**Radio-controlled amphibious drink-carrier tank**

**Who and why**
- For a novelty-gift house that sells through catalogues and seasonal shelves, to buyers aged 14 and up.
- It brings drinks across a terrace, then becomes a boat and fires pellets.
- Leaks cause most returns, so our service desk must be able to open it, dry it and reseal it.
- 50,000 a year.

**Must fit**
- Four full 355 ml cans, 66 mm across, 122 mm high, 1.5 kg in all. They come off before it swims.
- Round 6 mm plastic pellets.
- Our 27 MHz transmitter: drive and steering, one button to change over, one to fire.
- Our 7.2 V pack of six AA cells, 87 × 51 × 15 mm, changed without tools.

**Size and mass**
- At rest at most 260 mm long and 270 mm wide.
- At most 200 mm high with the gun raised, 340 mm to the tip of the aerial.
- At most 1.25 kg without cans.

**On land**
- 0.35 m/s with four full cans, and turns on the spot.

**Changing over**
- Within 8 s, with the wheels lifted out of the water.
- Stays put without power.
- Must not injure a caught hand.

**Afloat**
- Fresh water; 0.3 m/s, and steers.
- Dry inside after a full run.

**Gun**
- 12 pellets, 2 shots a second, at most 0.08 J each.
- Points 140° to either side and rises to 15°.

**Running**
- 18 minutes a charge, 25 m radio range.
- Lamps ahead and astern, and a marker that shows from a distance.

**Design reasoning**

**What four cans and a pond ask for**

With cans the tank weighs about 1.07 + 1.48 = 2.55 kg, or 25 N, on four wheels. Turning on the spot is the hard case. With 138 mm between axles, 198 mm of track and a friction of 0.7, each side must pull 0.7 × 25 × 69 / 198 = 6.1 N. On a 57 mm tyre that is 0.17 N m. Afloat the mass is only 1.07 kg, but every joint then has to keep water out.

**Wheels that fold into the empty can wells**

The wheels need a place above the water. Pockets of their own would put two 68 mm wells and two 59 mm tyre pockets in a row. That is 254 mm, and five 1.6 mm walls make it 262, over the limit before there is a turret. But the cans come off before it swims, so the wheels can use their wells. These are 67 to 68 mm across, at 96 × 138 mm centres, and the wheelbase is the same 138 mm.

Four separate swinging pods would each have to be driven at wheel and pivot. I use one arm a side, which carries both wheels and their motor. It swings 253° outward, up and over, about a lengthwise axis 93 mm from the centre line and 75 mm up. The axles lie 47 mm from that axis and the well centres 45 mm inboard of it, so the tyres land in the wells. A bay between the wells takes the motor housing.

**One motor for two wheels**

A motor at each wheel would add two motors and two reductions, and a wheel off the ground would waste its share. One 260-size motor lies across each arm. Two stages of 42:10 and one of 33:9 give 64.7 to 1. Five idlers at 23 mm pitch join the two axle gears.

The motor stalls at 0.013 N m. Limited to 1.5 of its 2.5 A, and with 70% efficiency, it gives 0.013 × 0.6 × 64.7 × 0.7 = 0.35 N m. The rated 0.18 N m just covers the turn, at 140 rpm. If one wheel blocks, its gear takes 0.35 / 0.0115 = 30 N. On 4.4 mm of module 0.7 that is about 30 MPa at the root, which acetal bears wet or dry. The axles are 3 mm stainless steel in bronze bushes.

**Swinging both arms in step**

One motor for each arm would let them drift apart. A third 260 motor with the same reduction turns a 3 mm hexagon shaft across the hull. Its left-hand and right-hand worms each drive a 22-tooth wheel and a 16-tooth pivot gear, 1,035 to 1 in all. At 140 rpm on the shaft the arm turns 52° a second, so 253° takes 4.8 s.

Standing the empty tank up on land asks most. Each arm carries 5.2 N about 36 mm out and drags 3.7 N of friction 64 mm below the pivot: 0.42 N m. Through worms that pass on a third of their input, the shaft needs 2 × 0.42 / 16 / 0.33 = 0.16 N m, against 0.2 rated. The worms' lead angle is 5°, so friction should hold the arms.

A hand or a kerb could still break teeth, so each pivot gear drives through six sloping dogs. Their spring presses with 31.6 N/mm × 3.1 mm = 98 N. I estimate that they hold 0.8 N m and slip at 1 N m. A loaded side skid asks 12.5 × 6 + 0.7 × 12.5 × 75 = 730 N mm, just under that. The driven rear pivots, pivot gears and worm wheels are glass-filled nylon, and the front pivots are acetal.

**A hull that can be opened again**

Sealant would keep water out once, but the service desk has to open the hull. One endless silicone gasket, 1.5 mm high, lies in a groove of the hull, and a tongue of the deck squeezes it by 0.4 mm, or 27%. Fifteen screws hold the deck, each under a rubber plug. The pivots run in towers of the hull with O-rings, so most of the wheel load stays out of the deck.

Each wheel motor sits in a dry chamber with a gasket and a lip seal on its shaft. The gears run wet, and their pods drain. The battery hatch has sponge squeezed by 30% and four turn latches, which need no tool.

**Two propellers instead of a rudder**

A rudder needs its own actuator and shaft seal, so it saves little over a second propeller. Two 26 mm propellers of opposite hand, 84 mm apart, steer by their difference in speed. Each runs straight from a 130-size motor at about 5,250 rpm, through a silicone coupling, a lip seal and a brass stern tube. A ring guards the blades.

**A gun aimed by hand and fired by radio**

The transmitter has no control for aiming, so the turret and trunnions turn by hand against O-ring friction, 160° each way and 0 to 20° up. A 130 motor with 80 to 1 turns a sector gear, whose five teeth draw a piston against a spring and let it go.

The spring rises from 7.5 to 16.7 N over 17.6 mm at most, which stores 0.21 J. At 8 mm radius the sector needs 16.7 × 8 = 134 N mm, against 250 at stall. The same sector moves a nozzle that loads one pellet a turn. An open bin could jam as pellets arch, so the hopper is a single sloping lane.

**What moulding asks of the shapes**

At 50,000 a year, injection moulding suits nearly every plastic piece. Hull and deck are ABS with 2 mm outer walls; can wells and smaller shells have 1.6 mm. Most walls lean 1° and ribs 0.6°. Slides form the stern bores and pivot bearings. Gears are acetal or nylon, tyres and plugs TPE. Deck gasket and lip seals are pressed and cured. Steel shafts are cut from wire or bar, and metal tubes from drawn stock.

**Pack, board and leads**

Motors, bushes, O-rings, pins, screws, switches and lamps are bought. The pack feeds one board through a sealed 10 A switch. The wheel motors' leads pass through the hollow front pivots, and the gun's through a rubber grommet on the turret's axis, with a loop that takes the twist. The gun motor's socket carries the bare supply, so it is of a series that no lamp's plug fits. The aerial runs up the mast.

**Building it and getting back in**

Stern drives, lift and board go into the hull first. Each arm is closed on its own, held in its bay, and hung by pushing its two pivots out from inside the hull. The deck comes down with turret and lamps fitted and its leads plugged in. Wheels, mast, pack and hatch follow. Service first switches off with the arms straight out, before it lets go of the button, because lowered wheels cover two of the screws, and folded arms four. It then lifts out the plugs, undoes fifteen screws and uses the same gasket again.

**Check against the brief**

- Size: met. Against 260, 270, 200 and 340 mm, it is 252 mm long with the flag, 238 wide, about 175 high with the gun raised, and 299 to the flag. While the arms swing it needs about 340 mm of width.
- Mass: met on the estimate of 1.07 kg, against 1.25.
- Cans: four fit. 0.35 m/s: met on paper, with 0.42 m/s at rated torque. Turning on the spot: to be tested, as it takes 0.17 of the rated 0.18 N m, with 0.35 for short bursts.
- Changeover in 8 s: met on paper, about 6 s with seating. The wheels end up partly sunk in the wells, about 5 mm above the waterline that I expect; that they stay out of the water is to be tested.
- Staying put: to be tested. A 5° worm with good grease is near its limit, and on grippy ground a clutch may slip. If either gives way, the worms need a smaller lead or the clutches a stiffer spring, which would squeeze a hand harder.
- A caught hand: to be tested. 1 N m is 13 N at the tread, but 50 N at 20 mm from the pivot. So the decoder, which has no program yet, must drive the arms only while the button is held, and back them off if it is let go before they are seated. Before release the squeeze close to the pivot has to be measured on a dummy finger.
- 0.3 m/s afloat, steering and a dry hull, also after resealing: to be tested. I expect 43 mm of draught, which leaves only 6 to 7 mm below the joint's lowest stretch, in the bays.
- Gun: 12 pellets met: they take 12 × 6 = 72 mm, and the lane is about 68 mm long and drops another 8 mm to the bore. 2 shots a second met on paper, at 2.6. Pellet energy to be tested; I expect 0.05 J.
- Aim: 15° of rise is met with the cans off; with the rear cans aboard, the gun's sides touch them at about that angle. 140° each way is met with the cans off and the arms down, and missed with all four aboard, since they stand in the gun's way. No gun can pass over 181 mm cans within 200 mm of height, so I ask the buyer: may it point ahead, and rise a little less than 15°, while drinks are aboard? Afloat 140° is missed too, as the turret's long stern end meets the folded arms within about 10°. Before release the turret must become round and the gun sit higher, which takes some of the 25 mm of height still free. How a round skirt can hold the trunnions, which lie 17 mm behind the turret's axis, and how high the gun must sit to pass the folded arms have still to be worked out; the model has the long turret and the lower gun. The gun must also point ahead whenever the arms swing, out or back. Nothing in the model sees to that: a switch under the turret has to be added, to let the lift run only while the gun points ahead.
- 18 minutes: to be tested. 0.7 Ah allows a mean of 2.3 A.
- 25 m of radio range, and obeying the buyer's 27 MHz transmitter: to be tested. The decoder's software is still to be written.
- Pack change without tools, opening for service, and lamps, two white ahead and two red astern: met.
- A marker that shows from a distance: not shown. The flag is black and only about 30 × 19 mm; it needs a bright colour, and its size has to be tried at 25 m.

Other weak spots remain. The piston's wall is about 0.6 mm at its thinnest, and the seal groove's outer lip 0.8 mm. The front tyres pass their arches by about 1 mm. The life of both walls, and what moulding tolerances leave of that gap, have to be worked out before release. Nine sockets on the board are alike, so plugs must be checked before power goes on. The pack is nickel-cadmium, which some markets no longer admit, so I also ask the buyer whether a nickel-metal hydride pack of the same size can replace it.

design.py (build123d, millimetres) builds the pieces and their assembly, and ends with product, the parts list, where each made piece names the folder of its shop programs. Its other words: bodies: what moves as one, the first standing still; joins: how the copies of a body hold; joints: a tree, each at 0 in the pose drawn; stops: copies that meet at the end of a range; loops: pins that close a linkage; couples: gears, screws, belts and cables; followers: pushed along until they touch; rolls: how it runs on the floor; springs: their two ends; cables: drawn only; order: each copy with the way it comes from, and how far; show: about six seconds of the product at work; along: threaded on before the wire is fixed; bends: pressed aside as the other moves; limbs: a latch, tab or flap that bends as part of its piece; carries: the load of its use; yearly: how many are made in a year; spec: the ratings, loads, sizes and flows of such a product; drives: what moves each axis; tools: tool points with their payload. Part 1 of 4:

FILE: design.py
"""Radio-controlled amphibious drink-carrier tank.

Each side is one arm with its own motor, gear pod and two wheels. For the water
both arms swing out, up and over until the wheels lie in the four can wells.
The bow points to -y; the vehicle's left is +x.
"""
from functools import cache
from math import acos, atan2, cos, degrees, hypot, pi, radians, sin, sqrt, tan

from build123d import *


# ---- Mouldings and standard parts
WALL, THIN = 2.0, 1.6  # hull and deck; all smaller shells
DRAFT, RIB_DRAFT = 1.0, 0.6
BIG_SCREW, SMALL_SCREW = 2.6, 2.2  # thread-forming screws
BIG_PILOT, SMALL_PILOT = 2.1, 1.75
BIG_CLEAR, SMALL_CLEAR = 2.9, 2.5
PIN_D, PIN_SEAT, PIN_RUN = 2.0, 2.05, 2.2  # ISO 2338 gear pins
LEAD_IN = 0.4  # the chamfer at the mouth of a bore
WASHER = (9, 3.2, 0.8)  # ISO 7093
GLAND_D, GLAND_L, GLAND_HOLE, SEAL_BORE, SEAL_LIP = 4.4, 1.5, 3.2, 1.6, 1.2  # the seat of a lip seal on a 2 mm shaft, and its lip as moulded
LEAD_D, SUPPLY_D = 1.2, 1.6  # 24 AWG and 20 AWG
CAN_D, CAN_H = 66, 122  # 355 ml can with a 202 end

# ---- Hull and deck
SEAM, KEEL = 70, 17
RIM = 3.2  # the hull's edge, which carries the seal groove
RIM_BAND, BAND_DRAFT = 2, 0.05  # the flare ends this far under the seam, so that the groove's outer lip is as thick at its root as at its top
CROWN_Z, CROWN_Y = 93.5, 14
CROWN_FALL = (10.2, 5.5)  # 100 mm from the crown, across and along
OUTLINE = [(0, -123), (28, -121.5), (51.5, -117), (70, -110.5), (87, -99), (100, -83), (108, -65), (110, -47), (107, -22), (104, 5),
           (103.5, 30), (102.5, 55), (99, 80), (91, 98.5), (79.5, 109), (62, 114.5), (32, 115), (0, 115)]
BOWL = [(KEEL, 34, 49, 22), (20, 29, 37, 16.5), (26, 23, 25, 11), (34, 17, 15.5, 7), (45, 10, 8, 4), (57, 4.2, 3, 1.8),
        (SEAM - RIM_BAND, BAND_DRAFT, BAND_DRAFT, BAND_DRAFT)]  # z; drawn in at side, bow, stern
BOW_Y, BOW_FLAT, BOW_TIP = -100.4, 22, 51.5  # the notch between the bow lobes
TUNNEL_Z, TUNNEL_FLAT = 31, 27
STERN_NOTCH = (172, 68)  # centre and radius
WELL_X, WELL_Y, WELL_D, WELL_FLOOR = 48, 69, 68, 59
BAY_Y, BAY_X, BAY_FLOOR = 28.5, 31, 56
STEP_X, STEP_Z, STEP_EDGE = 61.5, 68.5, 83.5
FLANK_X, LEDGE_X, LEDGE_Z, ARCH_Z = 69.5, 86.3, 53, 60.5
DECK_SCREWS = [(0, -90, SEAM, 14)] + [(s * x, y, z, deep) for x, y, z, deep in (  # z is the joint face; the pilot's depth
    (59.5, -106.5, SEAM, 14), (88, 66, 68.5, 6.7), (87.5, 86.5, SEAM, 8), (55, 108, SEAM, 14),
    (74.8, -23.5, 60.5, 7), (54.3, 23.2, 48, 8)) for s in (1, -1)]  # the last two stand in the bays, by the end walls that carry the pivots' seals
ARCH_SCREWS = [(s * 97, -59) for s in (1, -1)]  # driven up from the front wheel arches
PLUG_D, PLUG_H = 7.4, 4
DECK_SPRUE, HULL_SPRUE, SPRUE_STUB = (35, 0, 48), (0, 52), 4.4  # the stubs that the sprues leave
LAMP_Y, LAMP_HOOD, LAMP_LENS = -47, (92, 77.5, 17.2), (93.3, 78.3, 15)  # x, z and radius
HEAD_LED = (93, -55, 85.5)
TAIL_LED = (76, 102, 78.5)
MAST_AT, MAST_D, FLAG_Z = (-66, 104), 3, 297
MAST_GRIP, MAST_SPARE = 2.91, 5  # each socket is straight, then tapers, so that a slack mast is pushed on until it is tight
MAST_FOOT, MAST_TOP = 76.5, FLAG_Z - MAST_SPARE
BUNG_AT = (-44, 108.3, 87.3)
HUMP_AT = (0, 90)
SEAL_INSET, SEAL_WIDE, SEAL_HIGH = 1.6, 1.1, 1.5  # one endless gasket, which the tongue squeezes by 27%
GROOVE_WIDE, GROOVE_DEEP, TONGUE_WIDE, TONGUE_HIGH = 1.5, 1.7, 1, 0.6
BAY_RIM = STEP_Z - WALL
TOWER_R, TOWER_LEANS = 7, (15, 10)  # the hull's bearing towers; their inboard and outboard flanks

# ---- Battery bay and main switch
PACK, PACK_AT = (87, 51, 15), (-9.5, 7)
POCKET = (-55, 55, -21, 35)
POCKET_TOP, HATCH_SEAT, HATCH_LAND = 34.3, 20.4, 5.7
HATCH = tuple(edge + s * HATCH_LAND for edge, s in zip(POCKET, (-1, 1, -1, 1)))
GASKET_T, GASKET_WIDE, HATCH_SKIRT = 2, 4, 9
LATCH_R, LATCH_REACH, LATCH_T, LATCH_POST = 4.8, 10.5, 3, 5.2
LATCHES = [(x, y + s * (LATCH_R + 0.2), s) for y, s in zip(HATCH[2:], (-1, 1)) for x in (36, -36)]  # x, y and the end of the hull
LATCH_FOOT = KEEL - LATCH_T - 0.1
LEAD_TUBE, LEAD_BORE, LEAD_TOP, PLUG_AT = (48.5, -13), 5.6, 46, (44.5, 7, KEEL + WALL)
SWITCH_AT = (0, -53)

# ---- Gearing
M, FINE_LASH = 0.5, 0.07  # module; thinning of each tooth
Z_PINION, Z_WHEEL = 10, 42  # wheels and lift: two such stages and the output stage, 64.7 to 1
TRAIN_M, Z_OUTPUT, Z_TRAIN, TRAIN_PITCH, TRAIN_WIDTH = 0.7, 9, 33, 23, 4.4  # 30 MPa at the root of a tooth with a wheel blocked
Z_GUN_PINION, Z_GUN_STAGE, Z_GUN_WHEEL = 8, 10, 40  # gun, 80 to 1
SHIFT, OUTPUT_SHIFT, TRAIN_SHIFT = 0.3, 0.35, (TRAIN_PITCH / TRAIN_M - Z_TRAIN) / 2  # profile shifts
GEAR_ROOM, GEAR_FLOAT, HUB_D = 10.8, 0.1, 3.8  # the hubs of a compound gear reach from wall to wall
OUTPUT_WHEEL, FIRST_WHEEL, MOTOR_PINION = (5.2, 7.7), (8.1, 10.4), (8, 10.5)  # faces, measured from the far wall
GUN_PINION, GUN_WHEEL, LAYER = 3.6, 2.8, 3.5  # face widths; step from one mesh to the next
PINION_FIT, GUN_HUB = 0.03, (5.4, 2.3)  # 1.5% of hoop strain; the gun's pinion is too slender for it, and grips by a hub
LIFT_M, Z_PIVOT, Z_WORM_WHEEL, WORM_D, WORM_L = 0.8, 16, 22, 9.2, 12  # the worms are greased, and lock at their lead of 5 degrees
MOTOR_260 = dict(d=24.2, flats=18.3, body=26.9, tabs=1.5, boss=6.2, boss_h=1.6, shaft=7)
MOTOR_130 = dict(d=20.1, flats=15.1, body=25, tabs=3, boss=6.1, boss_h=1.6, shaft=9)

# ---- Wheel arms. In an arm's frame x runs along the hull, y is the height and z the distance from the centre line.
TYRE_R, TYRE_W, WHEEL_X = 28.5, 22, 99
RIM_R, SPOKES, TREAD_BLOCKS = 21.5, 5, 26
AXLE_Z, AXLE_Y = TYRE_R, 3 * TRAIN_PITCH
AXLE_D, AXLE_L, AXLE_END, AXLE_STEP = 3, 34, 2.8, 26.4
KNURL_FIT, ABS_FIT = 0.06, 0.03  # a bore in acetal, PP or ABS is this much under the blank of its knurled shaft
PIVOT_X, PIVOT_Z, KNUCKLE_R, FOLD = 93, 75, 8.5, 253
SWING_ROOM = 1  # between a front tyre and the edge of its arch, as the arm folds
PANEL_HALF, PANEL_FOOT = 27.8, 14.5
POD_IN, POD_SPLIT, POD_OUT, POD_R = 72.5, 78.5, 86.5, 15.4
POD_HUMP = (20, 55)
HOUSING_R, HOUSING_END, EAR = 13.8, 119, (19, 20, 33.5)
MOTOR_Z, MOTOR_FACE, POD_FLOOR, TRAIN_FACE = 30.5, 88.6, POD_IN + THIN, 74.5
CHAMBER_R, CHAMBER_LAND, CHAMBER_MOUTH = 12.55, 87.4, 88.5  # the motor's sealed chamber in the cover
CHAMBER_GASKET, LEAD_LUG, LUG_HOLES = 1.5, (4.2, 3, 4), (1.1, 2.2)  # squeezed by 27%; the lug's half widths and height; its holes
ARM_SEAM = [(POD_OUT, -10), (POD_OUT, 58), (PIVOT_X, 65), (PIVOT_X, 110)]  # frame against cover
COVER_SCREWS = [(s * x, y, z) for x, y, z in ((20.5, 21, POD_OUT), (24, 48, POD_OUT), (14.5, 62.5, 88)) for s in (1, -1)]  # z is the joint face
POSTS = [k * TRAIN_PITCH for k in (-2, -1, 1, 2)]
POST_D, POST_TOP, IDLER_TOP, BUSH_END, BUSH_L = 5, 80.4, 79, 98.5, 4
PIVOT_HEX, SPIGOT_END, JOURNAL_D, CAM_BORE = 6, 19, 7.1, 4.2
POD_DRAINS = [(s * 34.5, AXLE_Z - 12.2) for s in (1, -1)]  # the acetal gears run wet while wading, and the pod empties here

# ---- Lift drive
LIFT_Y, BEARING_END, PIVOT_GLAND = 39, 32.8, (9.5, 1.65)
WORM_WHEEL_X, WORM_WHEEL_Y, WORM_WHEEL_WIDTH, CROSS_AF, CROSS_L = 81.6, 38, 7, 3, 176
WORM_WHEEL_Z = PIVOT_Z - sqrt((LIFT_M * (Z_PIVOT + Z_WORM_WHEEL) / 2) ** 2 - (PIVOT_X - WORM_WHEEL_X) ** 2)
LIFT_Z = WORM_WHEEL_Z - (LIFT_M * Z_WORM_WHEEL + WORM_D) / 2
WORM_JOURNAL, WORM_END, WORM_TIP, SUMP_Z = 6.4, 8.6, 9.6, 44.5  # the worm's small tip takes its thrust
SADDLE_GAP, WHEEL_PIN_D, WHEEL_PIN_L = 5.75, 3, 16  # the worm wheel's saddles stand this far from the worm's axis
SADDLE_HALF = 7  # their cheeks take the pin's side load when a clutch slips
LIFT_WALL, LIFT_FACE, LIFT_JOURNAL = -17.4, -4.1, 5.6  # far wall of the gears; motor's face
HOOD, HOOD_TOP = (-20.5, 26, -17.5, 44), 65.8
HOOD_SCREWS = [(-12, -12), (17, 18), (3, 29)]
FLANGE_D, FLANGE_Y = 10, (33, 34.4)  # it closes the gland of a pivot's O-ring
CAM_R, CAM_PEAK, CAM_LOBE, CAM_CLOCK, LOBE_END, CAM_END = 3.7, 6.5, 56, 120, 39, 44.8  # one lobe, whose two edges mark the arm's two ends
# Each pivot gear turns in a fixed place, and drives its arm through a sliding dog ring. The spring presses with 100 N:
# the clutch holds 0.8 N m, more than a skidding tyre asks, and lets go at 1 N m to spare gears and fingers.
GEAR_END, CLUTCH_R, CLUTCH_SEAT, CLUTCH_HEX = 41.6, 5.3, 6.4, 5.1
DOGS, DOG_HEIGHT, DOG_RAMP = 6, 0.8, 40
CLUTCH_OD, CLUTCH_WIRE, CLUTCH_L, CLUTCH_PRELOAD = 9.6, 1.6, 12.6, 3.1
RING_FLOOR, JAWS, JAW_R, CAP_T = 43.5, 3, (5.1, 6.05), 3.2
CAP_Y = RING_FLOOR + CLUTCH_L
CLUTCH_END, JAW_ROOT = CAP_Y + CAP_T, CAP_Y - DOG_HEIGHT - 0.1
LEVER_Y, LEVER_T, LEVER_FOOT, LEVER_HALF = 20.1, 5.5, 13, 6.4
BOARD, BOARD_Z, BOARD_T = (-25, 25, -35, 35), 72, 1.6
BOARD_SCREWS = [(-17.5, -12), (21, -12), (-17.5, 21), (21, 12)]
SOCKETS = {"right drive": (-21, -30), "right limit": (-13.5, -30), "headlamps": (6, -30), "left limit": (13.5, -30), "left drive": (21, -30),
           "right propeller": (-21, 30), "gun lamp": (-5, 30), "tail lamps": (3, 30), "left propeller": (21, 30)}
LIFT_SOCKET, SUPPLY_SOCKET = (12, 30), (-3.8, -25)
GUN_SOCKET, JST_EH = (-13, 30.3), (7.5, 3.8, 6, 8.1)  # it carries the bare rail, so it is of a series that no lamp's plug fits
JST_PH, JST_XH = (5.9, 4.5, 6, 7.8), (7.4, 5.75, 7, 9.8)  # width, depth, header and mated height
JST_VH, VH_PITCH = (7.9, 19, 9.4), 3.96  # side entry: width, mated length and height
AERIAL_PAD = (-22.5, 14)

# ---- Limit switches. Each is a leaf switch that closes after 0.8 mm and bears 3.5; the cam presses it by 1.5 to 2.
LIMIT_AT = (80.5, -36.7, 68.8)  # the root of the leaves
LIMIT_L, LIMIT_W, LIMIT_H, LIMIT_BELOW, LIMIT_HOLE = 7, 5, 3.5, 2, (-3.8, 2.4)  # the stack and its screw hole
LEAF_L, LEAF_W, LEAF_T = 18, 3, 0.2
LEAF_FREE, LEAF_PRESSED, LEAF_LIMIT = 9, 2.1, -6  # degrees above level: free, with the arm down, and at its limit
LIMIT_TERMINAL, TERMINAL_Y = (3, 1.2, 0.3), 1.2

# ---- Water drive
PROP_X, PROP_Z, PROP_D, PROP_PITCH_ANGLE = 42, 34, 26, 12
TRANSOM, STERN_BOSS, PROP_MOTOR_Y, PROP_Y = 92, 101, 70, 107.5
TUBE_Y, TUBE_D, TUBE_BORE, TUBE_L, SHAFT_Y, SHAFT_L = 93.2, 5, 2.1, 10.5, 80.5, 30
STRAP_Y, STRAP_SPAN, COUPLING_L = 58, 14.5, 15
COUPLING_D, COUPLING_BORE = 4, 1.5

# ---- Turret
PLINTH_Z, TURRET_Z, TURRET_R, TURRET_ENDS, TURRET_LEAN = 93.7, 93.9, 33, (-14, 20), 12
TURRET_TOP = [(-60, 109.5), (-29, 109.5), (-6, 119.5), (17, 119.5), (40, 108.4), (60, 107)]
PLINTH_FRONT = TURRET_ENDS[0] - TURRET_R - 2.2
SPIGOT_D, COLLAR_Z, YAW, LUG_ARC = 39, 87, 160, 24
TURRET_GLAND, GLAND_RAMP = (42.3, 3.1), (1.1, 20)  # bore and depth for the turret's O-ring; depth and angle of its lead-in
SPIGOT_SHOULDER = (41.8, 0.9)  # it pushes that O-ring past the lead-in
RING_T, RING_SCREWS = 3, [(0, -15), (0, 15)]
GROMMET_HOLE, LEAD_PITCH, LEAD_PLUG_L = 6, 1.9, 4.5
PLATE_TAIL = 50.8  # a flat that keeps the gate mark off the skirt

# ---- Gun. In its frame x runs along the bore, y is up and z points to the vehicle's right.
BORE_Z, ELEVATION, ELEVATION_MAX = 124.5, 9, 20
TRUNNION, KEEL_R = (-19, -13), 12.6
GUN_HALF, GUN_TAIL, GUN_BELLY, MUZZLE_AT, MUZZLE_END = 21.5, -41, -9.4, 92, 110
SIGHT_Y, SIGHT_END, SIGHT_RINGS = 23, 57, [(38, 16.3), (40.7, 16.3), (44.8, 14.9), (47.5, 14.9)]  # x and diameter
PANNIERS, PANNIER_HALF = [(-39.5, -20), (-18.5, -2.5)], 30.5
HOPPER_TOP, LID_HINGE, HINGE_PIN = 34, (-8.6, 34.2), 2.7
LID_CATCH, HOOK_T, HOOK_WIDE, BARB = (15.2, 25.7), 1, 4, (0.36, 0.62)  # the hook yields 0.55 mm, and the lid opens with 4 to 5 N
GUN_SCREWS, NOSE_SCREW = [(-33, 13), (-17.5, 14)], (46, 7.9)
GUN_MOTOR, GUN_MOTOR_FACE, SECTOR_FACE = (10, -15.4), 8.5, 5.7
COLLAR_D, COLLAR_GAP = 8.6, 130  # it centres the motor's boss, and is open toward the first gear
STUB_L, STUB_HEAD = 11, (3.6, 0.8)  # the first gear hangs on a headed pin beside the cylinder
SECTOR_M, Z_SECTOR, SECTOR_TEETH, SECTOR_PHASE = 0.8, 20, 5, -55
RATCHET_R, RATCHET_TEETH, RATCHET_Z, PAWL_PEG = (6, 6.6), 8, -4.4, (10.8, -8.9)  # the peg is measured from the sector
CYLINDER, CYLINDER_BORE = (-11, 12.6), 12
PISTON_TAIL, PISTON_HEAD, STROKE = -20, 11, 17.6
CRANK_R, CRANK_D, CRANK_PHASE = 4, 3.6, 192  # the nozzle is fully forward just before the piston is let go
TAPPET_Z, TAPPET_T, NOZZLE, STUB_END = -7.7, 2, (12.9, 24.7), 23.3
YOKE_HALF, YOKE_FOOT, TAPPET_TOP, RAIL_PLAY = 3.5, -20.3, -2, 0.08
# The hopper is one lane, so that pellets can't arch. It runs aft under the lid, turns, and falls forward under a roof; it is steep enough with the gun fully raised
LANE_WIDE, LANE_WALL, LANE_TURN, LANE_HIGH = 6.5, 1.1, 4.6, 7.7
FILL_LANE, FEED_LANE, LANE_FRONT, LANE_REAR, LANE_BEND = -7, 5.7, 18, -5.7, 12
FILL_FLOOR, FILL_FALL, FEED_FLOOR, FEED_FALL = 25.3, (5, 10), 21.2, 25  # heights at x = 0; degrees aft and across, and forward
BREECH_X, BREECH_REAR, BREECH_LIP, LIP_BORE, FEED_BORE = 28.3, 22.9, 31.6, 5.7, 6.3  # for 6 mm pellets
BARREL_X, BARREL_L, BARREL_D, BARREL_BORE = 36, 42, 7.5, 6.1  # it holds two thirds of the swept air
SPRING_SEAT, SPRING_L, SPRING_OD, SPRING_WIRE = -38, 47.7, 7, 0.8  # 7.5 N at rest, 17 N drawn; a pellet leaves with about 0.05 J
SPRING_Y, SPRING_BORE = 0.5, (7.7, 7.2)  # it lies above the piston's axis, which leaves a wall under the rack; its bore at mouth and floor

ADD, CUT, KEEP = Mode.ADD, Mode.SUBTRACT, Mode.INTERSECT
FOOT = (Align.CENTER, Align.CENTER, Align.MIN)
SIDES = (1, -1)


# ---- Drafted features
def slope(height, draft=DRAFT):
    return abs(height) * tan(radians(draft))


def pad(sketch, z0, z1, draft=DRAFT):
    """The sketch at z0, narrowing toward z1."""
    face = sketch.face()
    face = face if face.normal_at().Z > 0 else -face
    solid = Solid.extrude_taper(face, (0, 0, abs(z1 - z0)), draft) if draft else Solid.extrude(face, (0, 0, abs(z1 - z0)))
    return Pos(0, 0, z0) * (solid if (solid.center().Z > 0) == (z1 > z0) else solid.mirror(Plane.XY))


def oblong(x0, x1, y0, y1, r=0):
    with BuildSketch() as sketch:
        with Locations(((x0 + x1) / 2, (y0 + y1) / 2)):
            if r:
                RectangleRounded(abs(x1 - x0), abs(y1 - y0), r)
            else:
                Rectangle(abs(x1 - x0), abs(y1 - y0))
    return sketch.sketch


def block(x0, x1, y0, y1, z0, z1, r=0, draft=DRAFT):
    """A box with these sizes at z0, narrowing toward z1."""
    return pad(oblong(x0, x1, y0, y1, r), z0, z1, draft)


def brick(x0, x1, y0, y1, z0, z1, r=0):
    return block(x0, x1, y0, y1, z0, z1, r, 0)


def rib(x0, x1, y0, y1, root, tip, r=0):
    """A rib with these sizes at its tip, thickening toward its root."""
    g = slope(tip - root, RIB_DRAFT)
    return block(min(x0, x1) - g, max(x0, x1) + g, min(y0, y1) - g, max(y0, y1) + g, root, tip, r and r + g, RIB_DRAFT)


def peg(x, y, d, z0, z1, draft=DRAFT):
    """A round of diameter d at z0, narrowing toward z1."""
    plane, high = Plane((x, y, z0), x_dir=(1, 0, 0), z_dir=(0, 0, z1 - z0)), abs(z1 - z0)
    return Solid.make_cone(d / 2, d / 2 - slope(high, draft), high, plane) if draft else Solid.make_cylinder(d / 2, high, plane)


def boss(x, y, d, root, tip):
    """A boss of diameter d at its tip, thickening toward its root."""
    return peg(x, y, d + 2 * slope(tip - root, RIB_DRAFT), root, tip, RIB_DRAFT)


def pin(x, y, d, z0, z1):
    return peg(x, y, d, z0, z1, 0)


def pilot(x, y, d, mouth, end):
    """A cored hole that has the diameter d a little way in."""
    return peg(x, y, d + 0.06, mouth, end, RIB_DRAFT)


def lead_in(x, y, d, mouth, way, size=LEAD_IN):
    """The chamfer of a hole of diameter d that runs from its mouth up (way 1) or down."""
    return peg(x, y, d + 2 * size + 0.2, mouth - way * 0.1, mouth + way * (size + 0.1), 45)


def rod(a, b, d):
    way = Vector(b) - Vector(a)
    return Solid.make_cylinder(d / 2, way.length, Plane(a, z_dir=way))


def polygon(points, r=0):
    with BuildSketch() as sketch:
        Polygon(*points, align=None)
        if r:
            fillet(sketch.vertices(), r)
    return sketch.sketch


def hexagon(flats):
    with BuildSketch() as sketch:
        RegularPolygon(flats / 2, 6, major_radius=False)
    return sketch.sketch


def across(sketch, plane, a, b):
    """The sketch laid on the plane and drawn out from a to b along its normal."""
    return Solid.extrude(plane.offset(a) * sketch.face(), plane.z_dir * (b - a))


def turned(points, r=0, arc=360):
    """(radius, z) points revolved about z."""
    return Solid.revolve(Plane.XZ * polygon(points, r).face(), arc, Axis.Z)


def stack(rows, r=0):
    """Flat-sided loft through rectangles (z, x0, x1, y0, y1)."""
    return Solid.make_loft([Pos(0, 0, z) * oblong(*size, r).wire() for z, *size in rows], ruled=True)


def both(solids, plane=Plane.YZ):
    """The solids and their mirror images."""
    return [*solids, *(s.mirror(plane) for s in solids)]


def polar(r, angle, at=(0, 0)):
    return at[0] + r * cos(radians(angle)), at[1] + r * sin(radians(angle))


def lengthwise(x, y, z, way=1):
    """z along the hull, x up."""
    return Location(Plane((x, y, z), x_dir=(0, 0, 1), z_dir=(0, way, 0)))


def apex(a, ra, b, rb):
    """The point ra from a and rb from b, to the left of the line from a to b."""
    d = hypot(b[0] - a[0], b[1] - a[1])
    return polar(ra, degrees(atan2(b[1] - a[1], b[0] - a[0]) + acos((ra * ra + d * d - rb * rb) / (2 * ra * d))), a)


# ---- Gears
def centres(pinion, wheel):
    return M * ((pinion + wheel) / 2 + SHIFT)


def phase(at, teeth, mate_at, mate_teeth, mate_phase):
    """The angle at which a gear meshes with its mate."""
    way = degrees(atan2(at[1] - mate_at[1], at[0] - mate_at[0]))
    return way + 180 + 180 / teeth - (mate_phase - way) * mate_teeth / teeth


@cache
def gear(module, teeth, shift=0.0, only=None, lash=FINE_LASH):
    """Involute teeth of 20 degrees, the first on +x; with only, a sector of so many."""
    pitch, pressure = module * teeth / 2, radians(20)
    base, root, tip = pitch * cos(pressure), pitch + module * (shift - 1.25), pitch + module * (0.95 + shift * 0.7)
    involute = lambda a: tan(a) - a
    half = lambda r: degrees((pi * module / 2 + 2 * shift * module * tan(pressure) - lash) / (2 * pitch) + involute(pressure) - involute(acos(min(base / r, 1))))
    low = base if base > root + 0.1 else root
    radii, count, step = (low, (low + tip) / 2, tip), only or teeth, 360 / teeth
    with BuildSketch() as sketch:
        with BuildLine() as tooth:
            for s in SIDES:
                ThreePointArc(*[polar(r, s * half(r)) for r in radii])
                if low > root:
                    Line(polar(root, s * half(root)), polar(low, s * half(low)))
            Line(polar(tip, -half(tip)), polar(tip, half(tip)))
        edges = [e.rotate(Axis.Z, k * step) for k in range(count) for e in tooth.edges()]
        for k in range(count):
            a, b = k * step + half(root), ((k + 1) * step if k + 1 < count else 360) - half(root)
            edges.append(Edge.make_three_point_arc(polar(root, a), polar(root, (a + b) / 2), polar(root, b)))
        make_face(edges)
    return sketch.sketch


def teeth(module, count, z0, z1, shift=0.0, only=None):
    return pad(gear(module, count, shift, only), z0, z1, 0)


OUTPUT_CENTRES = TRAIN_M * ((Z_OUTPUT + Z_TRAIN) / 2 + OUTPUT_SHIFT + TRAIN_SHIFT)
SECOND_AT = polar(OUTPUT_CENTRES, 64, (0, AXLE_Z))  # output gear and compound gear in an arm
FIRST_AT = apex((0, MOTOR_Z), centres(Z_PINION, Z_WHEEL), SECOND_AT, centres(Z_PINION, Z_WHEEL))
LIFT_SECOND_Y = LIFT_Y - OUTPUT_CENTRES
LIFT_FIRST_Y = LIFT_SECOND_Y - centres(Z_PINION, Z_WHEEL)
LIFT_MOTOR_Y = LIFT_FIRST_Y - centres(Z_PINION, Z_WHEEL)
GUN_SECOND_AT = polar(centres(Z_GUN_STAGE, Z_GUN_WHEEL), 10, TRUNNION)
GUN_FIRST_AT = apex(GUN_SECOND_AT, centres(Z_GUN_STAGE, Z_GUN_WHEEL), GUN_MOTOR, centres(Z_GUN_PINION, Z_GUN_WHEEL))


def can_section(motor, room=0.0, at=(0, 0)):
    """A motor's can with its two flats."""
    with BuildSketch() as sketch:
        with Locations(at):
            Circle(motor["d"] / 2 + room)
            Rectangle(40, motor["flats"] + 2 * room, mode=KEEP)
    return sketch.sketch


# ---- Hull and deck
def crown(x, y):
    return CROWN_Z - CROWN_FALL[0] * (x / 100) ** 2 - CROWN_FALL[1] * ((y - CROWN_Y) / 100) ** 2


@cache
def under_crown(drop=0.0):
    """All that lies under the deck's crowned top."""
    reach = 150
    net = [[(i * reach, CROWN_Y + j * reach, CROWN_Z - drop - (reach / 100) ** 2 * (CROWN_FALL[0] * (2 * i * i - 1) + CROWN_FALL[1] * (2 * j * j - 1)))
            for j in (-1, 0, 1)] for i in (-1, 0, 1)]
    return Solid.extrude(Face.make_bezier_surface(net), (0, 0, -60))


def waterline(z, side=0.0, bow=0.0, stern=0.0, inset=0.0):
    """The plan outline at height z, drawn in at side, bow and stern, and by an even inset."""
    ring = [Vector(x, y) for x, y in OUTLINE] + [Vector(-x, y) for x, y in OUTLINE[-2:0:-1]]
    steps = [0.0]
    for a, b in zip(ring, ring[1:] + ring[:1]):
        steps.append(steps[-1] + (b - a).length)
    ring = [Vector(p.X * (1 - side / 105), p.Y * (1 - (bow if p.Y < 0 else stern) / 118), z) for p in ring]
    ring = [p + Vector(0, 0, 1).cross((b - a).normalized()) * inset for a, p, b in zip(ring[-1:] + ring[:-1], ring, ring[1:] + ring[:1])]
    return Wire([Edge.make_spline(ring, periodic=True, parameters=steps)])


def bow_flare(x):
    """How far the bow's notch has swung forward at x."""
    return (OUTLINE[2][1] - BOW_Y) * (max(abs(x) - BOW_FLAT, 0) / (BOW_TIP - BOW_FLAT)) ** 1.35


def bow_face(x, inset=0.0):
    return BOW_Y + bow_flare(x) + inset * hypot(1, bow_flare(x + 0.5) - bow_flare(x - 0.5))


def tunnel_roof(x, inset=0.0):
    drop = lambda v: 15 * (max(abs(v) - TUNNEL_FLAT, 0) / 20) ** 1.5
    return TUNNEL_Z - drop(x) + inset * min(hypot(1, drop(x + 0.5) - drop(x - 0.5)), 1.6)


BOW_STATIONS = range(-60, 61, 5)


def bow_tunnel(wall=0.0, rim=0.0):
    """The notch in the bow, which runs on under the hull as a tunnel."""
    sections = []
    for x in BOW_STATIONS:
        top, front, roof = bow_face(x, rim), bow_face(x, wall), tunnel_roof(x, wall)
        with BuildLine(Plane.YZ.offset(x)) as line:
            Bezier((top - 0.3, SEAM + 3), (front + 1 + 0.7 * (top - front), 50), (front + 5, roof + 3), (-64, roof))
            Polyline((-64, roof), (-46 + wall, roof), (-46 + wall + 0.8 * (roof + 15), -15), (-150, -15), (-150, SEAM + 3), (top - 0.3, SEAM + 3))
        sections.append(line.wire())
    return Solid.make_loft(sections)


def bow_bevel(wall=0.0):
    """The same notch in the deck, bevelled along its top."""
    sections = []
    for x in BOW_STATIONS:
        front, back = bow_face(x, wall), 4.5 - 0.45 * bow_flare(x)
        corners = [(front - 0.1, SEAM - 3), (front + 0.25, 77.5), (front + 2 * back, 77.5 + 2 * (9 + 0.19 * bow_flare(x))), (-150, 100), (-150, SEAM - 3)]
        sections.append(Wire.make_polygon([(x, y, z - (0.5 * wall if k in (1, 2) else 0)) for k, (y, z) in enumerate(corners)]))
    return Solid.make_loft(sections)


def stern_notch(z0, z1, wall=0.0):
    """The hollow of the stern, which widens from the seam at z0 toward z1."""
    return peg(0, STERN_NOTCH[0], 2 * (STERN_NOTCH[1] + wall), z0, z1, -2)


def wheel_arch(x, top, radius, wall):
    """Room for a pod or a pair of tyres outside x."""
    end, r = AXLE_Y + radius + wall, radius + wall
    with BuildSketch() as arch:
        Polygon((-end - 1.5, -5), (end + 1.5, -5), (end, top + wall), (-end, top + wall), align=None)
        fillet(arch.vertices().group_by(Axis.Y)[-1], r - 1)
    return across(arch.sketch, Plane.YZ, 50, 135) & block(x - wall - slope(top + 5), 140, -125, 125, -5, 68)


def tyre_swing(wall):
    """Room for the left front tyre on its way out of the arch, where the hull is widest."""
    pivot, hub = Axis((PIVOT_X, -AXLE_Y, PIVOT_Z), (0, -1, 0)), Vector(WHEEL_X, -AXLE_Y, AXLE_Z)
    with BuildPart() as swing:
        with BuildSketch(Plane(hub, x_dir=pivot.direction, z_dir=pivot.direction.cross(hub - pivot.position))):
            Circle(TYRE_R + SWING_ROOM + wall)
        revolve(axis=pivot, revolution_arc=90)
    return swing.part


def side_cuts(wall=0.0, rim=0.0):
    """What one flank gives up to its arm. The worm's sump stays."""
    bevel = Pos(0, LIFT_Y, LIFT_Z) * Rot(45, 0, 0) * brick(50, 100, -20, 20, -20, wall - 7.8)  # room for the rear tyre
    sump = block(60, 94 - wall, BAY_Y + wall - 0.3, LIFT_Y + 8 - wall, 64, SUMP_Z + 0.7 * wall) - bevel
    arches = [wheel_arch(FLANK_X, LEDGE_Z, 24.5, wall) - sump, wheel_arch(LEDGE_X, ARCH_Z, 32, wall) - sump]
    half = BAY_Y + wall
    return [*arches, tyre_swing(wall), block(FLANK_X - wall - slope(58), 140, -half - 0.5, half + 0.5, -5, 58 + wall, draft=0.55),
            block(STEP_EDGE - rim - 0.4, 140, -half - 0.35, half + 0.35, 40, 76, draft=0.55)]


def propeller_tunnel(wall=0.0):
    r = PROP_D / 2 + 4.8 + wall
    with BuildSketch() as arch:
        Polygon((PROP_X - r - 1.5, -5), (PROP_X + r + 1.5, -5), (PROP_X + r, PROP_Z + r), (PROP_X - r, PROP_Z + r), align=None)
        fillet(arch.vertices().group_by(Axis.Y)[-1], r - 1)
    return Location(Plane.XZ) * pad(arch.sketch, -120, -70, RIB_DRAFT) & block(0, 90, TRANSOM - wall - slope(PROP_Z + 5), 140, -5, 60)


@cache
def hull_skin():
    with BuildPart() as skin:
        add(Solid.make_loft([waterline(*row) for row in BOWL]))
        add(Solid.make_loft([waterline(*BOWL[-1]), waterline(SEAM)], ruled=True))
        for cut in (bow_tunnel(), stern_notch(SEAM + 1, 5), *both([*side_cuts(), propeller_tunnel()])):
            add(cut, mode=CUT)
    return skin.part


def hull_room():
    rows = []
    for k, (z, *drawn) in enumerate(BOWL[:-1]):
        low, high = BOWL[max(k - 1, 0)], BOWL[k + 1]
        leans = [atan2(a - b, high[0] - low[0]) for a, b in zip(low[1:], high[1:])]
        rise = WALL * sin(sum(leans) / 3)
        rows.append(waterline(z + rise, *(d - rise * tan(a) + WALL * (1 / cos(a) - 1) for d, a in zip(drawn, leans)), WALL))
    with BuildPart() as room:
        add(Solid.make_loft([*rows, waterline(SEAM + 0.5, inset=RIM - 0.1)]))
        add(brick(-120, 120, -130, 130, 0, KEEL + WALL), mode=CUT)
        for cut in (bow_tunnel(WALL, RIM + 0.2), stern_notch(SEAM + 1, 5, RIM), *both([*side_cuts(WALL, RIM), propeller_tunnel(WALL)])):
            add(cut, mode=CUT)
    return room.part


def tower(r, y0, y1):
    """A pivot's bearing tower on the left side."""
    (inboard, outboard), at, foot = TOWER_LEANS, (PIVOT_X, PIVOT_Z), BAY_RIM - 3
    a, b = polar(r, outboard, at), polar(r, 180 - inboard, at)
    with BuildSketch() as section:
        with BuildLine():
            ThreePointArc(a, polar(r, 90, at), b)
            Polyline(b, (b[0] - slope(b[1] - foot, inboard), foot), (a[0] + slope(a[1] - foot, outboard), foot), a)
        make_face()
    return across(section.sketch, Plane.XZ, -y0, -y1)


def bay_dip(lift=0.0):
    """Where the joint of hull and deck drops to the floor of the bays."""
    return brick(-PIVOT_X, PIVOT_X, -BEARING_END - 0.5, BEARING_END + 0.5, BAY_RIM + lift, 90)


@cache
def under_joint(lift):
    """All that lies under the joint of hull and deck, which runs level but for the bays and the towers."""
    level = brick(-140, 140, -150, 150, 40, SEAM + lift) - bay_dip(lift)
    return level.fuse(*both([tower(TOWER_R + lift, -BEARING_END - 0.5, BEARING_END + 0.5)])).clean()


def seal_band(width, low, high):
    """An endless band along the middle of the hull's rim, from low to high above the joint."""
    def plan(inset):
        with BuildSketch() as sketch:
            make_face(waterline(0, inset=inset).edges())
            with Locations((0, STERN_NOTCH[0])):
                Circle(STERN_NOTCH[1] + inset, mode=CUT)
            with BuildLine():
                notch = Spline([(x, bow_face(x, inset)) for x in BOW_STATIONS])
                Polyline(notch @ 1, (60, -150), (-60, -150), notch @ 0)
            make_face(mode=CUT)
            add([oblong(s * (STEP_EDGE - inset), s * 130, -BAY_Y - inset, BAY_Y + inset) for s in SIDES], mode=CUT)
        return sketch.sketch
    band = pad(plan(SEAL_INSET - width / 2) - plan(SEAL_INSET + width / 2), 60, 88, 0)
    return (band & under_joint(high)) - under_joint(low)


def pivot_bore(end):
    """The bearing in the left tower at the bow's or the stern's end of the bay, with the gland of its O-ring."""
    gland, length = PIVOT_GLAND
    r, seat = JOURNAL_D / 2 + 0.08, BEARING_END - length
    return lengthwise(PIVOT_X, 0, PIVOT_Z, end) * turned([(0, BAY_Y - 0.5), (r, BAY_Y - 0.5), (r, seat - 0.2), (r + 0.2, seat), (gland / 2, seat), (gland / 2, BEARING_END - 0.4),
                                                           (gland / 2 + 0.2, BEARING_END - 0.1), (gland / 2 + 0.2, 150), (0, 150)])


WHEEL_PIN_Y = LIFT_Y + 0.5 - WHEEL_PIN_L / 2


def wheel_pin_seat():
    """A slot that takes the side load of a worm wheel's pin; webs of the deck, between two of its screws, keep the pin down."""
    x, z, r, y0, y1 = WORM_WHEEL_X, WORM_WHEEL_Z, WHEEL_PIN_D / 2 + 0.05, WHEEL_PIN_Y - 0.1, WHEEL_PIN_Y + WHEEL_PIN_L + 0.1
    return rod((x, y0, z), (x, y1, z), 2 * r) + brick(x - r, x + r, y0, y1, z, z + 2)


def well_room(end):
    """What the hull leaves free for the left can well at the bow's or the stern's end."""
    return peg(WELL_X, end * WELL_Y, WELL_D + 2 * THIN + 0.1, SEAM + 1, WELL_FLOOR - THIN - 0.3)


def lift_seats():
    """Half of each lies in the hull's cradle and half in the hood."""
    along = lambda y, x0, x1, d: rod((x0, y, LIFT_Z), (x1, y, LIFT_Z), d)
    can = across(can_section(MOTOR_260, 0.1, (LIFT_MOTOR_Y, LIFT_Z)), Plane.YZ, LIFT_FACE - 0.1, LIFT_FACE + MOTOR_260["body"] + 0.1)
    return [can, along(LIFT_MOTOR_Y, LIFT_FACE - 4, 27, MOTOR_260["boss"] + 0.1), along(LIFT_Y, LIFT_WALL - 5, 28, LIFT_JOURNAL + 0.25),
            *[along(y, LIFT_WALL - 1.8, LIFT_WALL + 12.4, PIN_SEAT) for y in (LIFT_FIRST_Y, LIFT_SECOND_Y)]]


def lift_ribs(root):
    """Cradle ribs from root to the plane of the lift's axes: two gear walls, two saddles and the motor's end stop."""
    (y0, y1), tail = HOOD[2:], LIFT_FACE + MOTOR_260["body"] + 0.3
    return [rib(HOOD[0] + 0.4, LIFT_WALL, y0 + 0.4, y1 - 0.4, root, LIFT_Z), rib(LIFT_WALL + GEAR_ROOM, LIFT_FACE - 0.2, y0 + 0.9, y1 - 0.6, root, LIFT_Z),
            *[rib(x, x + 1.4, y0 + 0.3, LIFT_MOTOR_Y + 14.2, root, LIFT_Z) for x in (2, 14)],
            rib(tail, tail + 1.4, LIFT_MOTOR_Y - 6, LIFT_MOTOR_Y + 6, root, LIFT_Z)]

@cache
def make_hull():
    floor, roof = KEEL + 1, POCKET_TOP + 1
    x0, x1, y0, y1 = POCKET
    strap_z = PROP_Z + MOTOR_130["flats"] / 2
    motor_tail = PROP_MOTOR_Y - MOTOR_130["body"]
    leaf_x, leaf_y, leaf_z = LIMIT_AT
    switch_x, switch_z, arch_seat = leaf_x + LIMIT_HOLE[0], leaf_z - LIMIT_BELOW, ARCH_Z + PLUG_H
    with BuildPart() as inside:
        # battery box with its ledge, latch bosses and lead tube
        add(block(x0 - 2.4, x1 + 2.4, y0 - 2.4, y1 + 2.4, floor, POCKET_TOP + WALL, 4))
        add(block(HATCH[0] - WALL, HATCH[1] + WALL, HATCH[2] - WALL, HATCH[3] + WALL, floor, HATCH_SEAT + WALL, 8))
        add([boss(x, y, 6.6, floor, 24.3) for x, y, _ in LATCHES] + [boss(*LEAD_TUBE, LEAD_BORE + 3, roof, LEAD_TOP)])
        # lift cradle
        add(rib(LIFT_WALL - 1, LIFT_FACE - 2, HOOD[2] + 1.4, HOOD[2] + 2.8, roof, LIFT_Z - 1))
        add(lift_ribs(floor) + [boss(x, y, 5.4, roof, LIFT_Z) for x, y in HOOD_SCREWS])
        # propeller motor cradles
        cradle = [rib(PROP_X - 12, PROP_X + 12, y, y + 1.4, floor, PROP_Z) for y in (motor_tail + 7, PROP_MOTOR_Y - 5)]
        cradle += [rib(PROP_X - 5, PROP_X + 5, y, y + 1.4, floor, PROP_Z - 3.4) for y in (motor_tail - 1.6, PROP_MOTOR_Y + 0.2)]
        cradle += [boss(PROP_X + s * STRAP_SPAN, STRAP_Y, 5.2, floor, strap_z) for s in SIDES]
        add(both(cradle))
        # saddles and thrust pad of the worm, saddles of its wheel, the limit switch's post, and the walls under the towers
        sump = SUMP_Z + 0.5
        saddles = [rib(WORM_WHEEL_X + s * (WORM_L / 2 + 0.6), WORM_WHEEL_X + s * (WORM_END - 0.2), BAY_Y + 1, LIFT_Y + 7, sump, LIFT_Z) for s in SIDES]
        saddles += [rib(WORM_WHEEL_X + WORM_TIP + 0.3, 93, LIFT_Y - 2, LIFT_Y + 2, sump, LIFT_Z + 2.5)]
        saddles += [rib(WORM_WHEEL_X - SADDLE_HALF, WORM_WHEEL_X + SADDLE_HALF, LIFT_Y + s * SADDLE_GAP, LIFT_Y + s * 9.7, sump, BAY_RIM) - well_room(1) for s in SIDES]
        saddles += [boss(switch_x, leaf_y, 4.6, LEDGE_Z + 1, switch_z), rib(leaf_x - 2, leaf_x - 0.6, leaf_y - 4, leaf_y + 5.5, LEDGE_Z + 1, switch_z + 1.5)]
        saddles += both([rib(STEP_EDGE - 1, 112, BAY_Y, BEARING_END - 0.05, 40, SEAM + 1)], Plane.XZ)
        add(both(saddles))
        # deck screw bosses; those near the rim are tied to it
        add([boss(x, y, 5.2, 30, z) for x, y, z, _ in DECK_SCREWS])
        add([boss(x, y, d, 55, z) for x, y in ARCH_SCREWS for d, z in ((PLUG_D + 2.8, arch_seat + THIN), (8.4, SEAM))])
        add(both([rib(54.3, 55.7, 109, 116, 40, SEAM + 1), rib(58.8, 60.2, -118, -108, 40, SEAM + 1), rib(89, 101, 85.8, 87.2, 40, SEAM + 1)]))
    with BuildPart() as hull:
        add(hull_skin())
        add(hull_room() - inside.part, mode=CUT)
        # the rim steps down under each bay, and rises over the towers
        add(bay_dip() - brick(-70, 70, -40, 40, 60, 95) - brick(-95, 95, -40, -BEARING_END - 0.2, 60, 95), mode=CUT)
        towers = tower(TOWER_R, BAY_Y, BEARING_END + 1) & block(70, 110, BAY_Y + 0.12, BEARING_END - 0.02, BAY_RIM - 0.1, 90, draft=RIB_DRAFT)
        add(both(both([towers], Plane.XZ)))
        add(both(both([block(FLANK_X - 1.5, POD_IN - 0.15, 10.3, 12.7, 58.5, 22, draft=RIB_DRAFT)], Plane.XZ)))  # a lowered pod stops on these ribs
        add(both([Solid.make_cone(4.1, 3.9, STERN_BOSS - TRANSOM + 0.5, Plane((PROP_X, TRANSOM - 0.5, PROP_Z), z_dir=(0, 1, 0)))]))
        add([peg(x, y, 5.4, z - 2, z - deep - THIN) for x, y, z, deep in DECK_SCREWS if z < BAY_RIM and abs(x) > FLANK_X])
        add([boss(x, y, LATCH_POST, floor, LATCH_FOOT) for x, y, _ in LATCHES] + [boss(*HULL_SPRUE, SPRUE_STUB, floor, LATCH_FOOT)])
        add(both([well_room(-1) & brick(20, 46, -110, -90, 50, 80)]), mode=CUT)  # room for the front wells
        add(seal_band(GROOVE_WIDE, -GROOVE_DEEP, 1), mode=CUT)
        # battery pocket, with ribs that keep the pack at one end and leave the other to its plug and leads
        pack_end = PACK_AT[0] + PACK[0] / 2 + 0.6
        keepers = [rib(x, x + 1.4, y, y + s * 8, roof, KEEL + HATCH_SKIRT + 0.5) for s in SIDES
                   for x, y in ((pack_end, PACK_AT[1] + s * 23), *[(x, PACK_AT[1] + s * (PACK[1] / 2 + 0.8)) for x in (-36, 16)])]
        pocket = block(x0 - 0.3, x1 + 0.3, y0 - 0.3, y1 + 0.3, KEEL, POCKET_TOP, 2).cut(*keepers)
        add([pocket, brick(*HATCH, KEEL - 1, HATCH_SEAT, 6), peg(*LEAD_TUBE, LEAD_BORE, LEAD_TOP + 0.1, 30, RIB_DRAFT), lead_in(*LEAD_TUBE, LEAD_BORE, LEAD_TOP, -1)], mode=CUT)
        add([pilot(x, y, BIG_PILOT, LATCH_FOOT - 0.1, 22.7) for x, y, _ in LATCHES] + [pin(*SWITCH_AT, 6.1, TUNNEL_Z - 2, TUNNEL_Z + 4)], mode=CUT)
        # seats
        add(lift_seats() + [pilot(x, y, BIG_PILOT, LIFT_Z + 0.1, LIFT_Z - 12) for x, y in HOOD_SCREWS], mode=CUT)
        shaft = lambda y0, y1, d: rod((PROP_X, y0, PROP_Z), (PROP_X, y1, PROP_Z), d)
        seats = [across(can_section(MOTOR_130, 0.05, (PROP_X, PROP_Z)), Plane.XZ, -PROP_MOTOR_Y, -motor_tail),
                 shaft(TRANSOM - 3, TRANSOM, 2.7), shaft(TUBE_Y - GLAND_L, TUBE_Y + 0.1, GLAND_D), shaft(TUBE_Y, STERN_BOSS + 1, TUBE_D + 0.06),
                 lengthwise(PROP_X, 0, PROP_Z) * lead_in(0, 0, TUBE_D + 0.06, STERN_BOSS, -1),
                 rod((70, LIFT_Y, LIFT_Z), (WORM_WHEEL_X + WORM_END + 0.3, LIFT_Y, LIFT_Z), WORM_JOURNAL + 0.2), wheel_pin_seat(), *[pivot_bore(end) for end in SIDES],
                 brick(leaf_x - LIMIT_L, leaf_x, leaf_y - LIMIT_W / 2 - 0.05, leaf_y + LIMIT_W / 2 + 0.05, switch_z, SEAM), pilot(switch_x, leaf_y, SMALL_PILOT, switch_z + 0.1, LEDGE_Z + 4),
                 *[pilot(PROP_X + s * STRAP_SPAN, STRAP_Y, BIG_PILOT, strap_z + 0.1, strap_z - 12) for s in SIDES]]
        add(both(seats), mode=CUT)
        add([pilot(x, y, BIG_PILOT, z + 0.1, z - deep) for x, y, z, deep in DECK_SCREWS], mode=CUT)
        add([s for x, y in ARCH_SCREWS for s in (boss(x, y, PLUG_D, ARCH_Z - 1, arch_seat), boss(x, y, 5.6, ARCH_Z, SEAM - WALL), pin(x, y, BIG_CLEAR, ARCH_Z, SEAM + 1))], mode=CUT)
    return hull.part


def lamp_body(size, length, wall=0.0):
    """Half an ellipsoid on the headlamp's axis, running aft, or forward if length is negative."""
    x, z, radius = size
    with BuildSketch(Plane.XY.offset(z)) as half:
        with Locations((x, LAMP_Y)):
            Ellipse(radius - wall, abs(length) - wall)
            Rectangle(2 * radius, 2 * abs(length), align=(Align.MAX, Align.MIN if length > 0 else Align.MAX), mode=KEEP)
    axis = Axis((x, LAMP_Y, z), (0, 1, 0))
    return Solid.revolve(half.sketch.face(), 360, axis).rotate(axis, -90)


def plug_seat(x, y):
    if abs(y) < BAY_Y:
        return (STEP_Z if abs(x) > STEP_X else BAY_FLOOR) - PLUG_H
    return round(crown(x, y) - PLUG_H - (1.2 if abs(x) == 88 else 0), 1)


def turret_outline(r):
    with BuildSketch() as sketch:
        with Locations((0, sum(TURRET_ENDS) / 2)):
            SlotCenterToCenter(TURRET_ENDS[1] - TURRET_ENDS[0], 2 * r, rotation=90)
    return sketch.sketch


def bay(wall=0.0):
    """The pit that takes the folded arm: a step for the panel and a deep end for the motor housing."""
    half = BAY_Y + 0.4 + wall
    scallop = peg(BAY_X + 22.5, 0, 51.4 + 2 * wall, 96, BAY_FLOOR - wall) & brick(0, 45, -20, 20, 40, 100)
    return block(BAY_X - wall - 0.4, STEP_X + wall + 0.4, -half, half, 96, BAY_FLOOR - wall, draft=0.6).fuse(
        block(50, 80.1 + 0.3 if wall else 130, -half, half, 96, STEP_Z - wall * WALL / THIN, draft=0.6), scallop)


@cache
def deck_skin():
    with BuildPart() as skin:
        add(Solid.make_loft([waterline(SEAM), waterline(96, inset=1.3)], ruled=True))
        add(under_crown(), mode=KEEP)
        fillet(max(skin.faces(), key=lambda f: f.center().Z).edges(), 1.5)
        for cut in (bow_bevel(), stern_notch(SEAM - 1, 100)):
            add(cut, mode=CUT)
    return skin.part


@cache
def make_deck():
    wells = [(WELL_X, end * WELL_Y) for end in SIDES]
    well_top = WELL_D + 0.5
    hanging = both([*[peg(x, y, well_top + 2 * THIN, 98, WELL_FLOOR - THIN) for x, y in wells], bay(THIN)])
    end_wall = BAY_Y + RIM
    hanging += both([rib(WORM_WHEEL_X - 1.3, WORM_WHEEL_X + 1.3, BAY_Y + 1, LIFT_Y - SADDLE_GAP - 0.05, 90, BAY_RIM),  # these keep the worm wheel's pin down
                     rib(72, WORM_WHEEL_X + 2.5, LIFT_Y + SADDLE_GAP + 0.1, LIFT_Y + SADDLE_GAP + 2.1, 90, BAY_RIM)])
    top_screws = [(x, y, z) for x, y, z, _ in DECK_SCREWS]
    with BuildPart() as room:
        add(Solid.make_loft([waterline(SEAM - 1, inset=2.4), waterline(96, inset=3.2)], ruled=True))
        add(under_crown(WALL), mode=KEEP)
        add([bow_bevel(2.4), stern_notch(SEAM - 2, 100, 2.4)], mode=CUT)
        add(both([block(78, 130, -BAY_Y - 2, BAY_Y + 2, 96, SEAM - 2, draft=0.6), *both([rib(78.6, 112, BAY_Y, end_wall, 90, BAY_RIM)], Plane.XZ)]), mode=CUT)
        add(hanging, mode=CUT)
        # these keep the pivot shafts and the cams in
        add(both([rib(PIVOT_X - 1.6, PIVOT_X + 0.4, CLUTCH_END + 3.3, 67, 90, PIVOT_Z - 3),
                  *[rib(PIVOT_X + s * 2.1, PIVOT_X + s * 3.9, -CAM_END - 3.2, -CAM_END - 0.3, 90, PIVOT_Z - 2) for s in SIDES]]), mode=CUT)
        add([s for x, y, z in top_screws if z > BAY_RIM for s in (boss(x, y, 8.6, 92, z - 2), boss(x, y, PLUG_D + 2.8, 92, plug_seat(x, y) - THIN))], mode=CUT)
        add([boss(x, y, 5.4, 92, SEAM - 2) for x, y in ARCH_SCREWS], mode=CUT)
        add(both([rib(51.6, 58.4, 110, 116, 92, SEAM - 2), rib(82.3, 86, 62.6, 69.4, 92, SEAM), rib(99, 110, -59.7, -58.3, 92, SEAM + 0.5)]), mode=CUT)  # webs from bosses to the walls beside them
        add([boss(*MAST_AT, 6.2, 92, SEAM - 2), boss(*BUNG_AT[:2], 6.6, 92, BUNG_AT[2] - 6), *[boss(s * TAIL_LED[0], TAIL_LED[1], 6.6, 92, TAIL_LED[2]) for s in SIDES]], mode=CUT)
        add([boss(0, 0, SPIGOT_D + 6.4, 96, COLLAR_Z), rib(-3.2, 3.2, 22, 26, 96, COLLAR_Z + 0.3)], mode=CUT)  # turret collar and yaw stop
    with BuildPart() as deck:
        add(deck_skin())
        # headlamp hoods, turret plinth, stern hump and the seats of lamps, bung and mast
        add(both([lamp_body(LAMP_HOOD, 18.5) & block(60, 115, LAMP_Y + 0.01, -20, LAMP_HOOD[1] + 0.3, 100)]))
        add(pad(turret_outline(TURRET_R + 2.2), CROWN_Z - 3.6, PLINTH_Z, 15))
        add(block(-7, 7, PLINTH_FRONT - 1.6, PLINTH_FRONT + 4, CROWN_Z - 3.7, PLINTH_Z - 0.9, 0.8, 8))  # the step at the plinth's front
        add(Pos(*HUMP_AT, crown(*HUMP_AT)) * turned([(0, -1.5), (10.5, -1.5), (9.6, 4), (8, 6), (0, 6.6)]))
        x, y, z = HEAD_LED
        add(both([block(x - 3.2, x + 3.2, y - 3.4, y - 1.1, z - 5.5, z)]))
        add([peg(*BUNG_AT[:2], 9.6, BUNG_AT[2] - 2.6, BUNG_AT[2], 5), peg(*MAST_AT, 6.4, crown(*MAST_AT) - 1.5, crown(*MAST_AT) + 1, 8)])
        add(room.part, mode=CUT)
        hanging += both([rib(78.6, 92, -end_wall, end_wall, SEAM + 2, BAY_RIM)])
        add([h & brick(-120, 120, -120, 120, 40, SEAM + 1) for h in hanging])
        add([boss(x, y, 8.6, min(z + 7, SEAM + 1), z) for x, y, z in top_screws if z < SEAM])
        add([boss(x, y, PLUG_D + 2.8, plug_seat(x, y) + PLUG_H - 1, plug_seat(x, y) - THIN) for x, y, z in top_screws if z < BAY_RIM])
        # hood and hump are cored from below
        add(both([lamp_body(LAMP_HOOD, 18.5, WALL + 0.6) & block(60, 120, LAMP_Y + 2.1, -BEARING_END - 0.6, LAMP_HOOD[1] + 0.3, 100)]), mode=CUT)
        add(Pos(*HUMP_AT, crown(*HUMP_AT)) * turned([(0, -4), (8.9, -4), (7.7, 3.2), (7, 4.1), (0, 4.6)]), mode=CUT)
        # can wells with a ring and ribs on their floors; bays with ribbed steps
        add(both([*[peg(x, y, well_top, 98, WELL_FLOOR) for x, y in wells], bay()]), mode=CUT)
        add(both([block(STEP_EDGE, 130, -BAY_Y - 0.4, BAY_Y + 0.4, 96, 60, draft=0.6)]), mode=CUT)
        ring = turned([(28.5, -0.5), (30.5, -0.5), (30.2, 0.8), (28.8, 0.8)])
        marks = [Rot(0, 0, a) * brick(9, 20, -0.6, 0.6, -0.5, 0.6) for a in range(0, 360, 60)]
        add(both([Pos(x, y, WELL_FLOOR) * f for x, y in wells for f in (ring, *marks)]))
        add(both([brick(x, x + 1.7, -BAY_Y + 1.2, BAY_Y - 1.2, STEP_Z - 0.5, STEP_Z + 0.6) for x in (63, 66.5, 70, 73.5, 77)]))
        # panel lines
        arc = Pos(0, TURRET_ENDS[0]) * Rot(0, 0, -110) * turned([(39, 70), (39.7, 70), (39.7, 100), (39, 100)], arc=40)
        lines = [arc, brick(-0.35, 0.35, -66, -53.5, 70, 100), brick(-16, 16, -66.35, -65.65, 70, 100),
                 *both([Pos(WELL_X, -WELL_Y) * Rot(0, 0, -51) * brick(33, 48.5, -0.35, 0.35, 70, 100)])]
        add([line - under_crown(0.4) for line in lines], mode=CUT)
        # holes
        add([s for x, y, z in top_screws for s in (pin(x, y, BIG_CLEAR, z - 1, 75), boss(x, y, 5.6, 96, z + WALL), boss(x, y, PLUG_D, 96, plug_seat(x, y)))], mode=CUT)
        add([pilot(x, y, BIG_PILOT, SEAM - 0.1, SEAM + 7.5) for x, y in ARCH_SCREWS] + [lead_in(*MAST_AT, 1.4, SEAM, 1, 1.4)], mode=CUT)
        add([pin(*MAST_AT, MAST_GRIP, MAST_FOOT, 96), peg(*MAST_AT, MAST_GRIP, MAST_FOOT, MAST_FOOT - MAST_SPARE, 2), pin(*MAST_AT, 1.4, SEAM - 1, 80), boss(*BUNG_AT[:2], 3.7, 96, 76)], mode=CUT)
        (gland, depth), (ramp, angle) = TURRET_GLAND, GLAND_RAMP
        add([boss(0, 0, SPIGOT_D + 0.25, 96, COLLAR_Z - 1), pin(0, 0, gland, PLINTH_Z - depth, 96),
             peg(0, 0, gland + 2 * slope(ramp + 0.1, angle), PLINTH_Z + 0.1, PLINTH_Z - ramp - 0.1, angle)], mode=CUT)
        add(both([pin(*TAIL_LED[:2], 3.1, 76, 96), pin(*TAIL_LED[:2], 5, TAIL_LED[2] + 3.4, 96), pin(x, y + 4.4, 4, 77, z), rod((x, y, z), (x, y - 5, z), 3.04)]), mode=CUT)
        # vaults over the towers, the pivot gears, the clutches and the cams; the tongue that presses the gasket
        vault = lambda r, y0, y1: rod((PIVOT_X, y0, PIVOT_Z), (PIVOT_X, y1, PIVOT_Z), 2 * r) & brick(PIVOT_X - 5, PIVOT_X + 6.2, y0, y1, PIVOT_Z, 90)
        add(both([tower(TOWER_R + 0.1, -BEARING_END - 0.2, BEARING_END + 0.2), vault(7.7, BEARING_END, GEAR_END + 0.8), vault(6.8, GEAR_END, CLUTCH_END + 1.2),
                  rod((PIVOT_X, -LOBE_END - 0.5, PIVOT_Z), (PIVOT_X, -BEARING_END, PIVOT_Z), 2 * (TOWER_R + 0.1))]), mode=CUT)
        add([seal_band(TONGUE_WIDE, -TONGUE_HIGH, 0.2), boss(*DECK_SPRUE[:2], SPRUE_STUB, BAY_FLOOR - 1, DECK_SPRUE[2])])
    return deck.part


@cache
def make_left_lens():
    with BuildPart() as lens:
        add(lamp_body(LAMP_LENS, -27))
        add(lamp_body(LAMP_LENS, -27, 1.4), mode=CUT)
        add([under_crown(-0.05), brick(70, 115, LAMP_Y - 0.05, LAMP_Y + 1, 60, 100)], mode=CUT)
    return lens.part


@cache
def make_right_lens():
    with BuildPart() as lens:
        add(make_left_lens())
        mirror(about=Plane.YZ, mode=Mode.REPLACE)
    return lens.part


def make_screw_plug():
    with BuildPart() as plug:
        add(turned([(2.3, 0), (3.5, 0), (PLUG_D / 2 + 0.12, 0.5), (PLUG_D / 2 + 0.12, 2.2), (3.2, 2.2), (3.1, 3.5), (1.8, PLUG_H), (0, PLUG_H + 0.2), (0, 2.4), (2.2, 2.3)]))
    return plug.part


def make_drain_bung():
    """Its bead springs out under the deck."""
    with BuildPart() as bung:
        with BuildSketch(Plane.XZ):
            with BuildLine():
                Polyline((0, -8.6), (1.5, -8.6), (2.35, -6.8), (2.35, -6.3), (2, -6.05), (2, 0), (5.6, 0), (5.6, 0.8))
                ThreePointArc((5.6, 0.8), (4, 2.7), (1.6, 3.6))
                ThreePointArc((1.6, 3.6), (2.2, 6), (0, 7.6))
                Line((0, 7.6), (0, -8.6))
            make_face()
        revolve(axis=Axis.Z)
    return bung.part


def make_mast():
    with BuildPart() as mast:
        with BuildSketch():
            Circle(MAST_D / 2)
            Circle(MAST_D / 2 - 0.8, mode=CUT)
        extrude(amount=MAST_TOP - MAST_FOOT)
    return mast.part
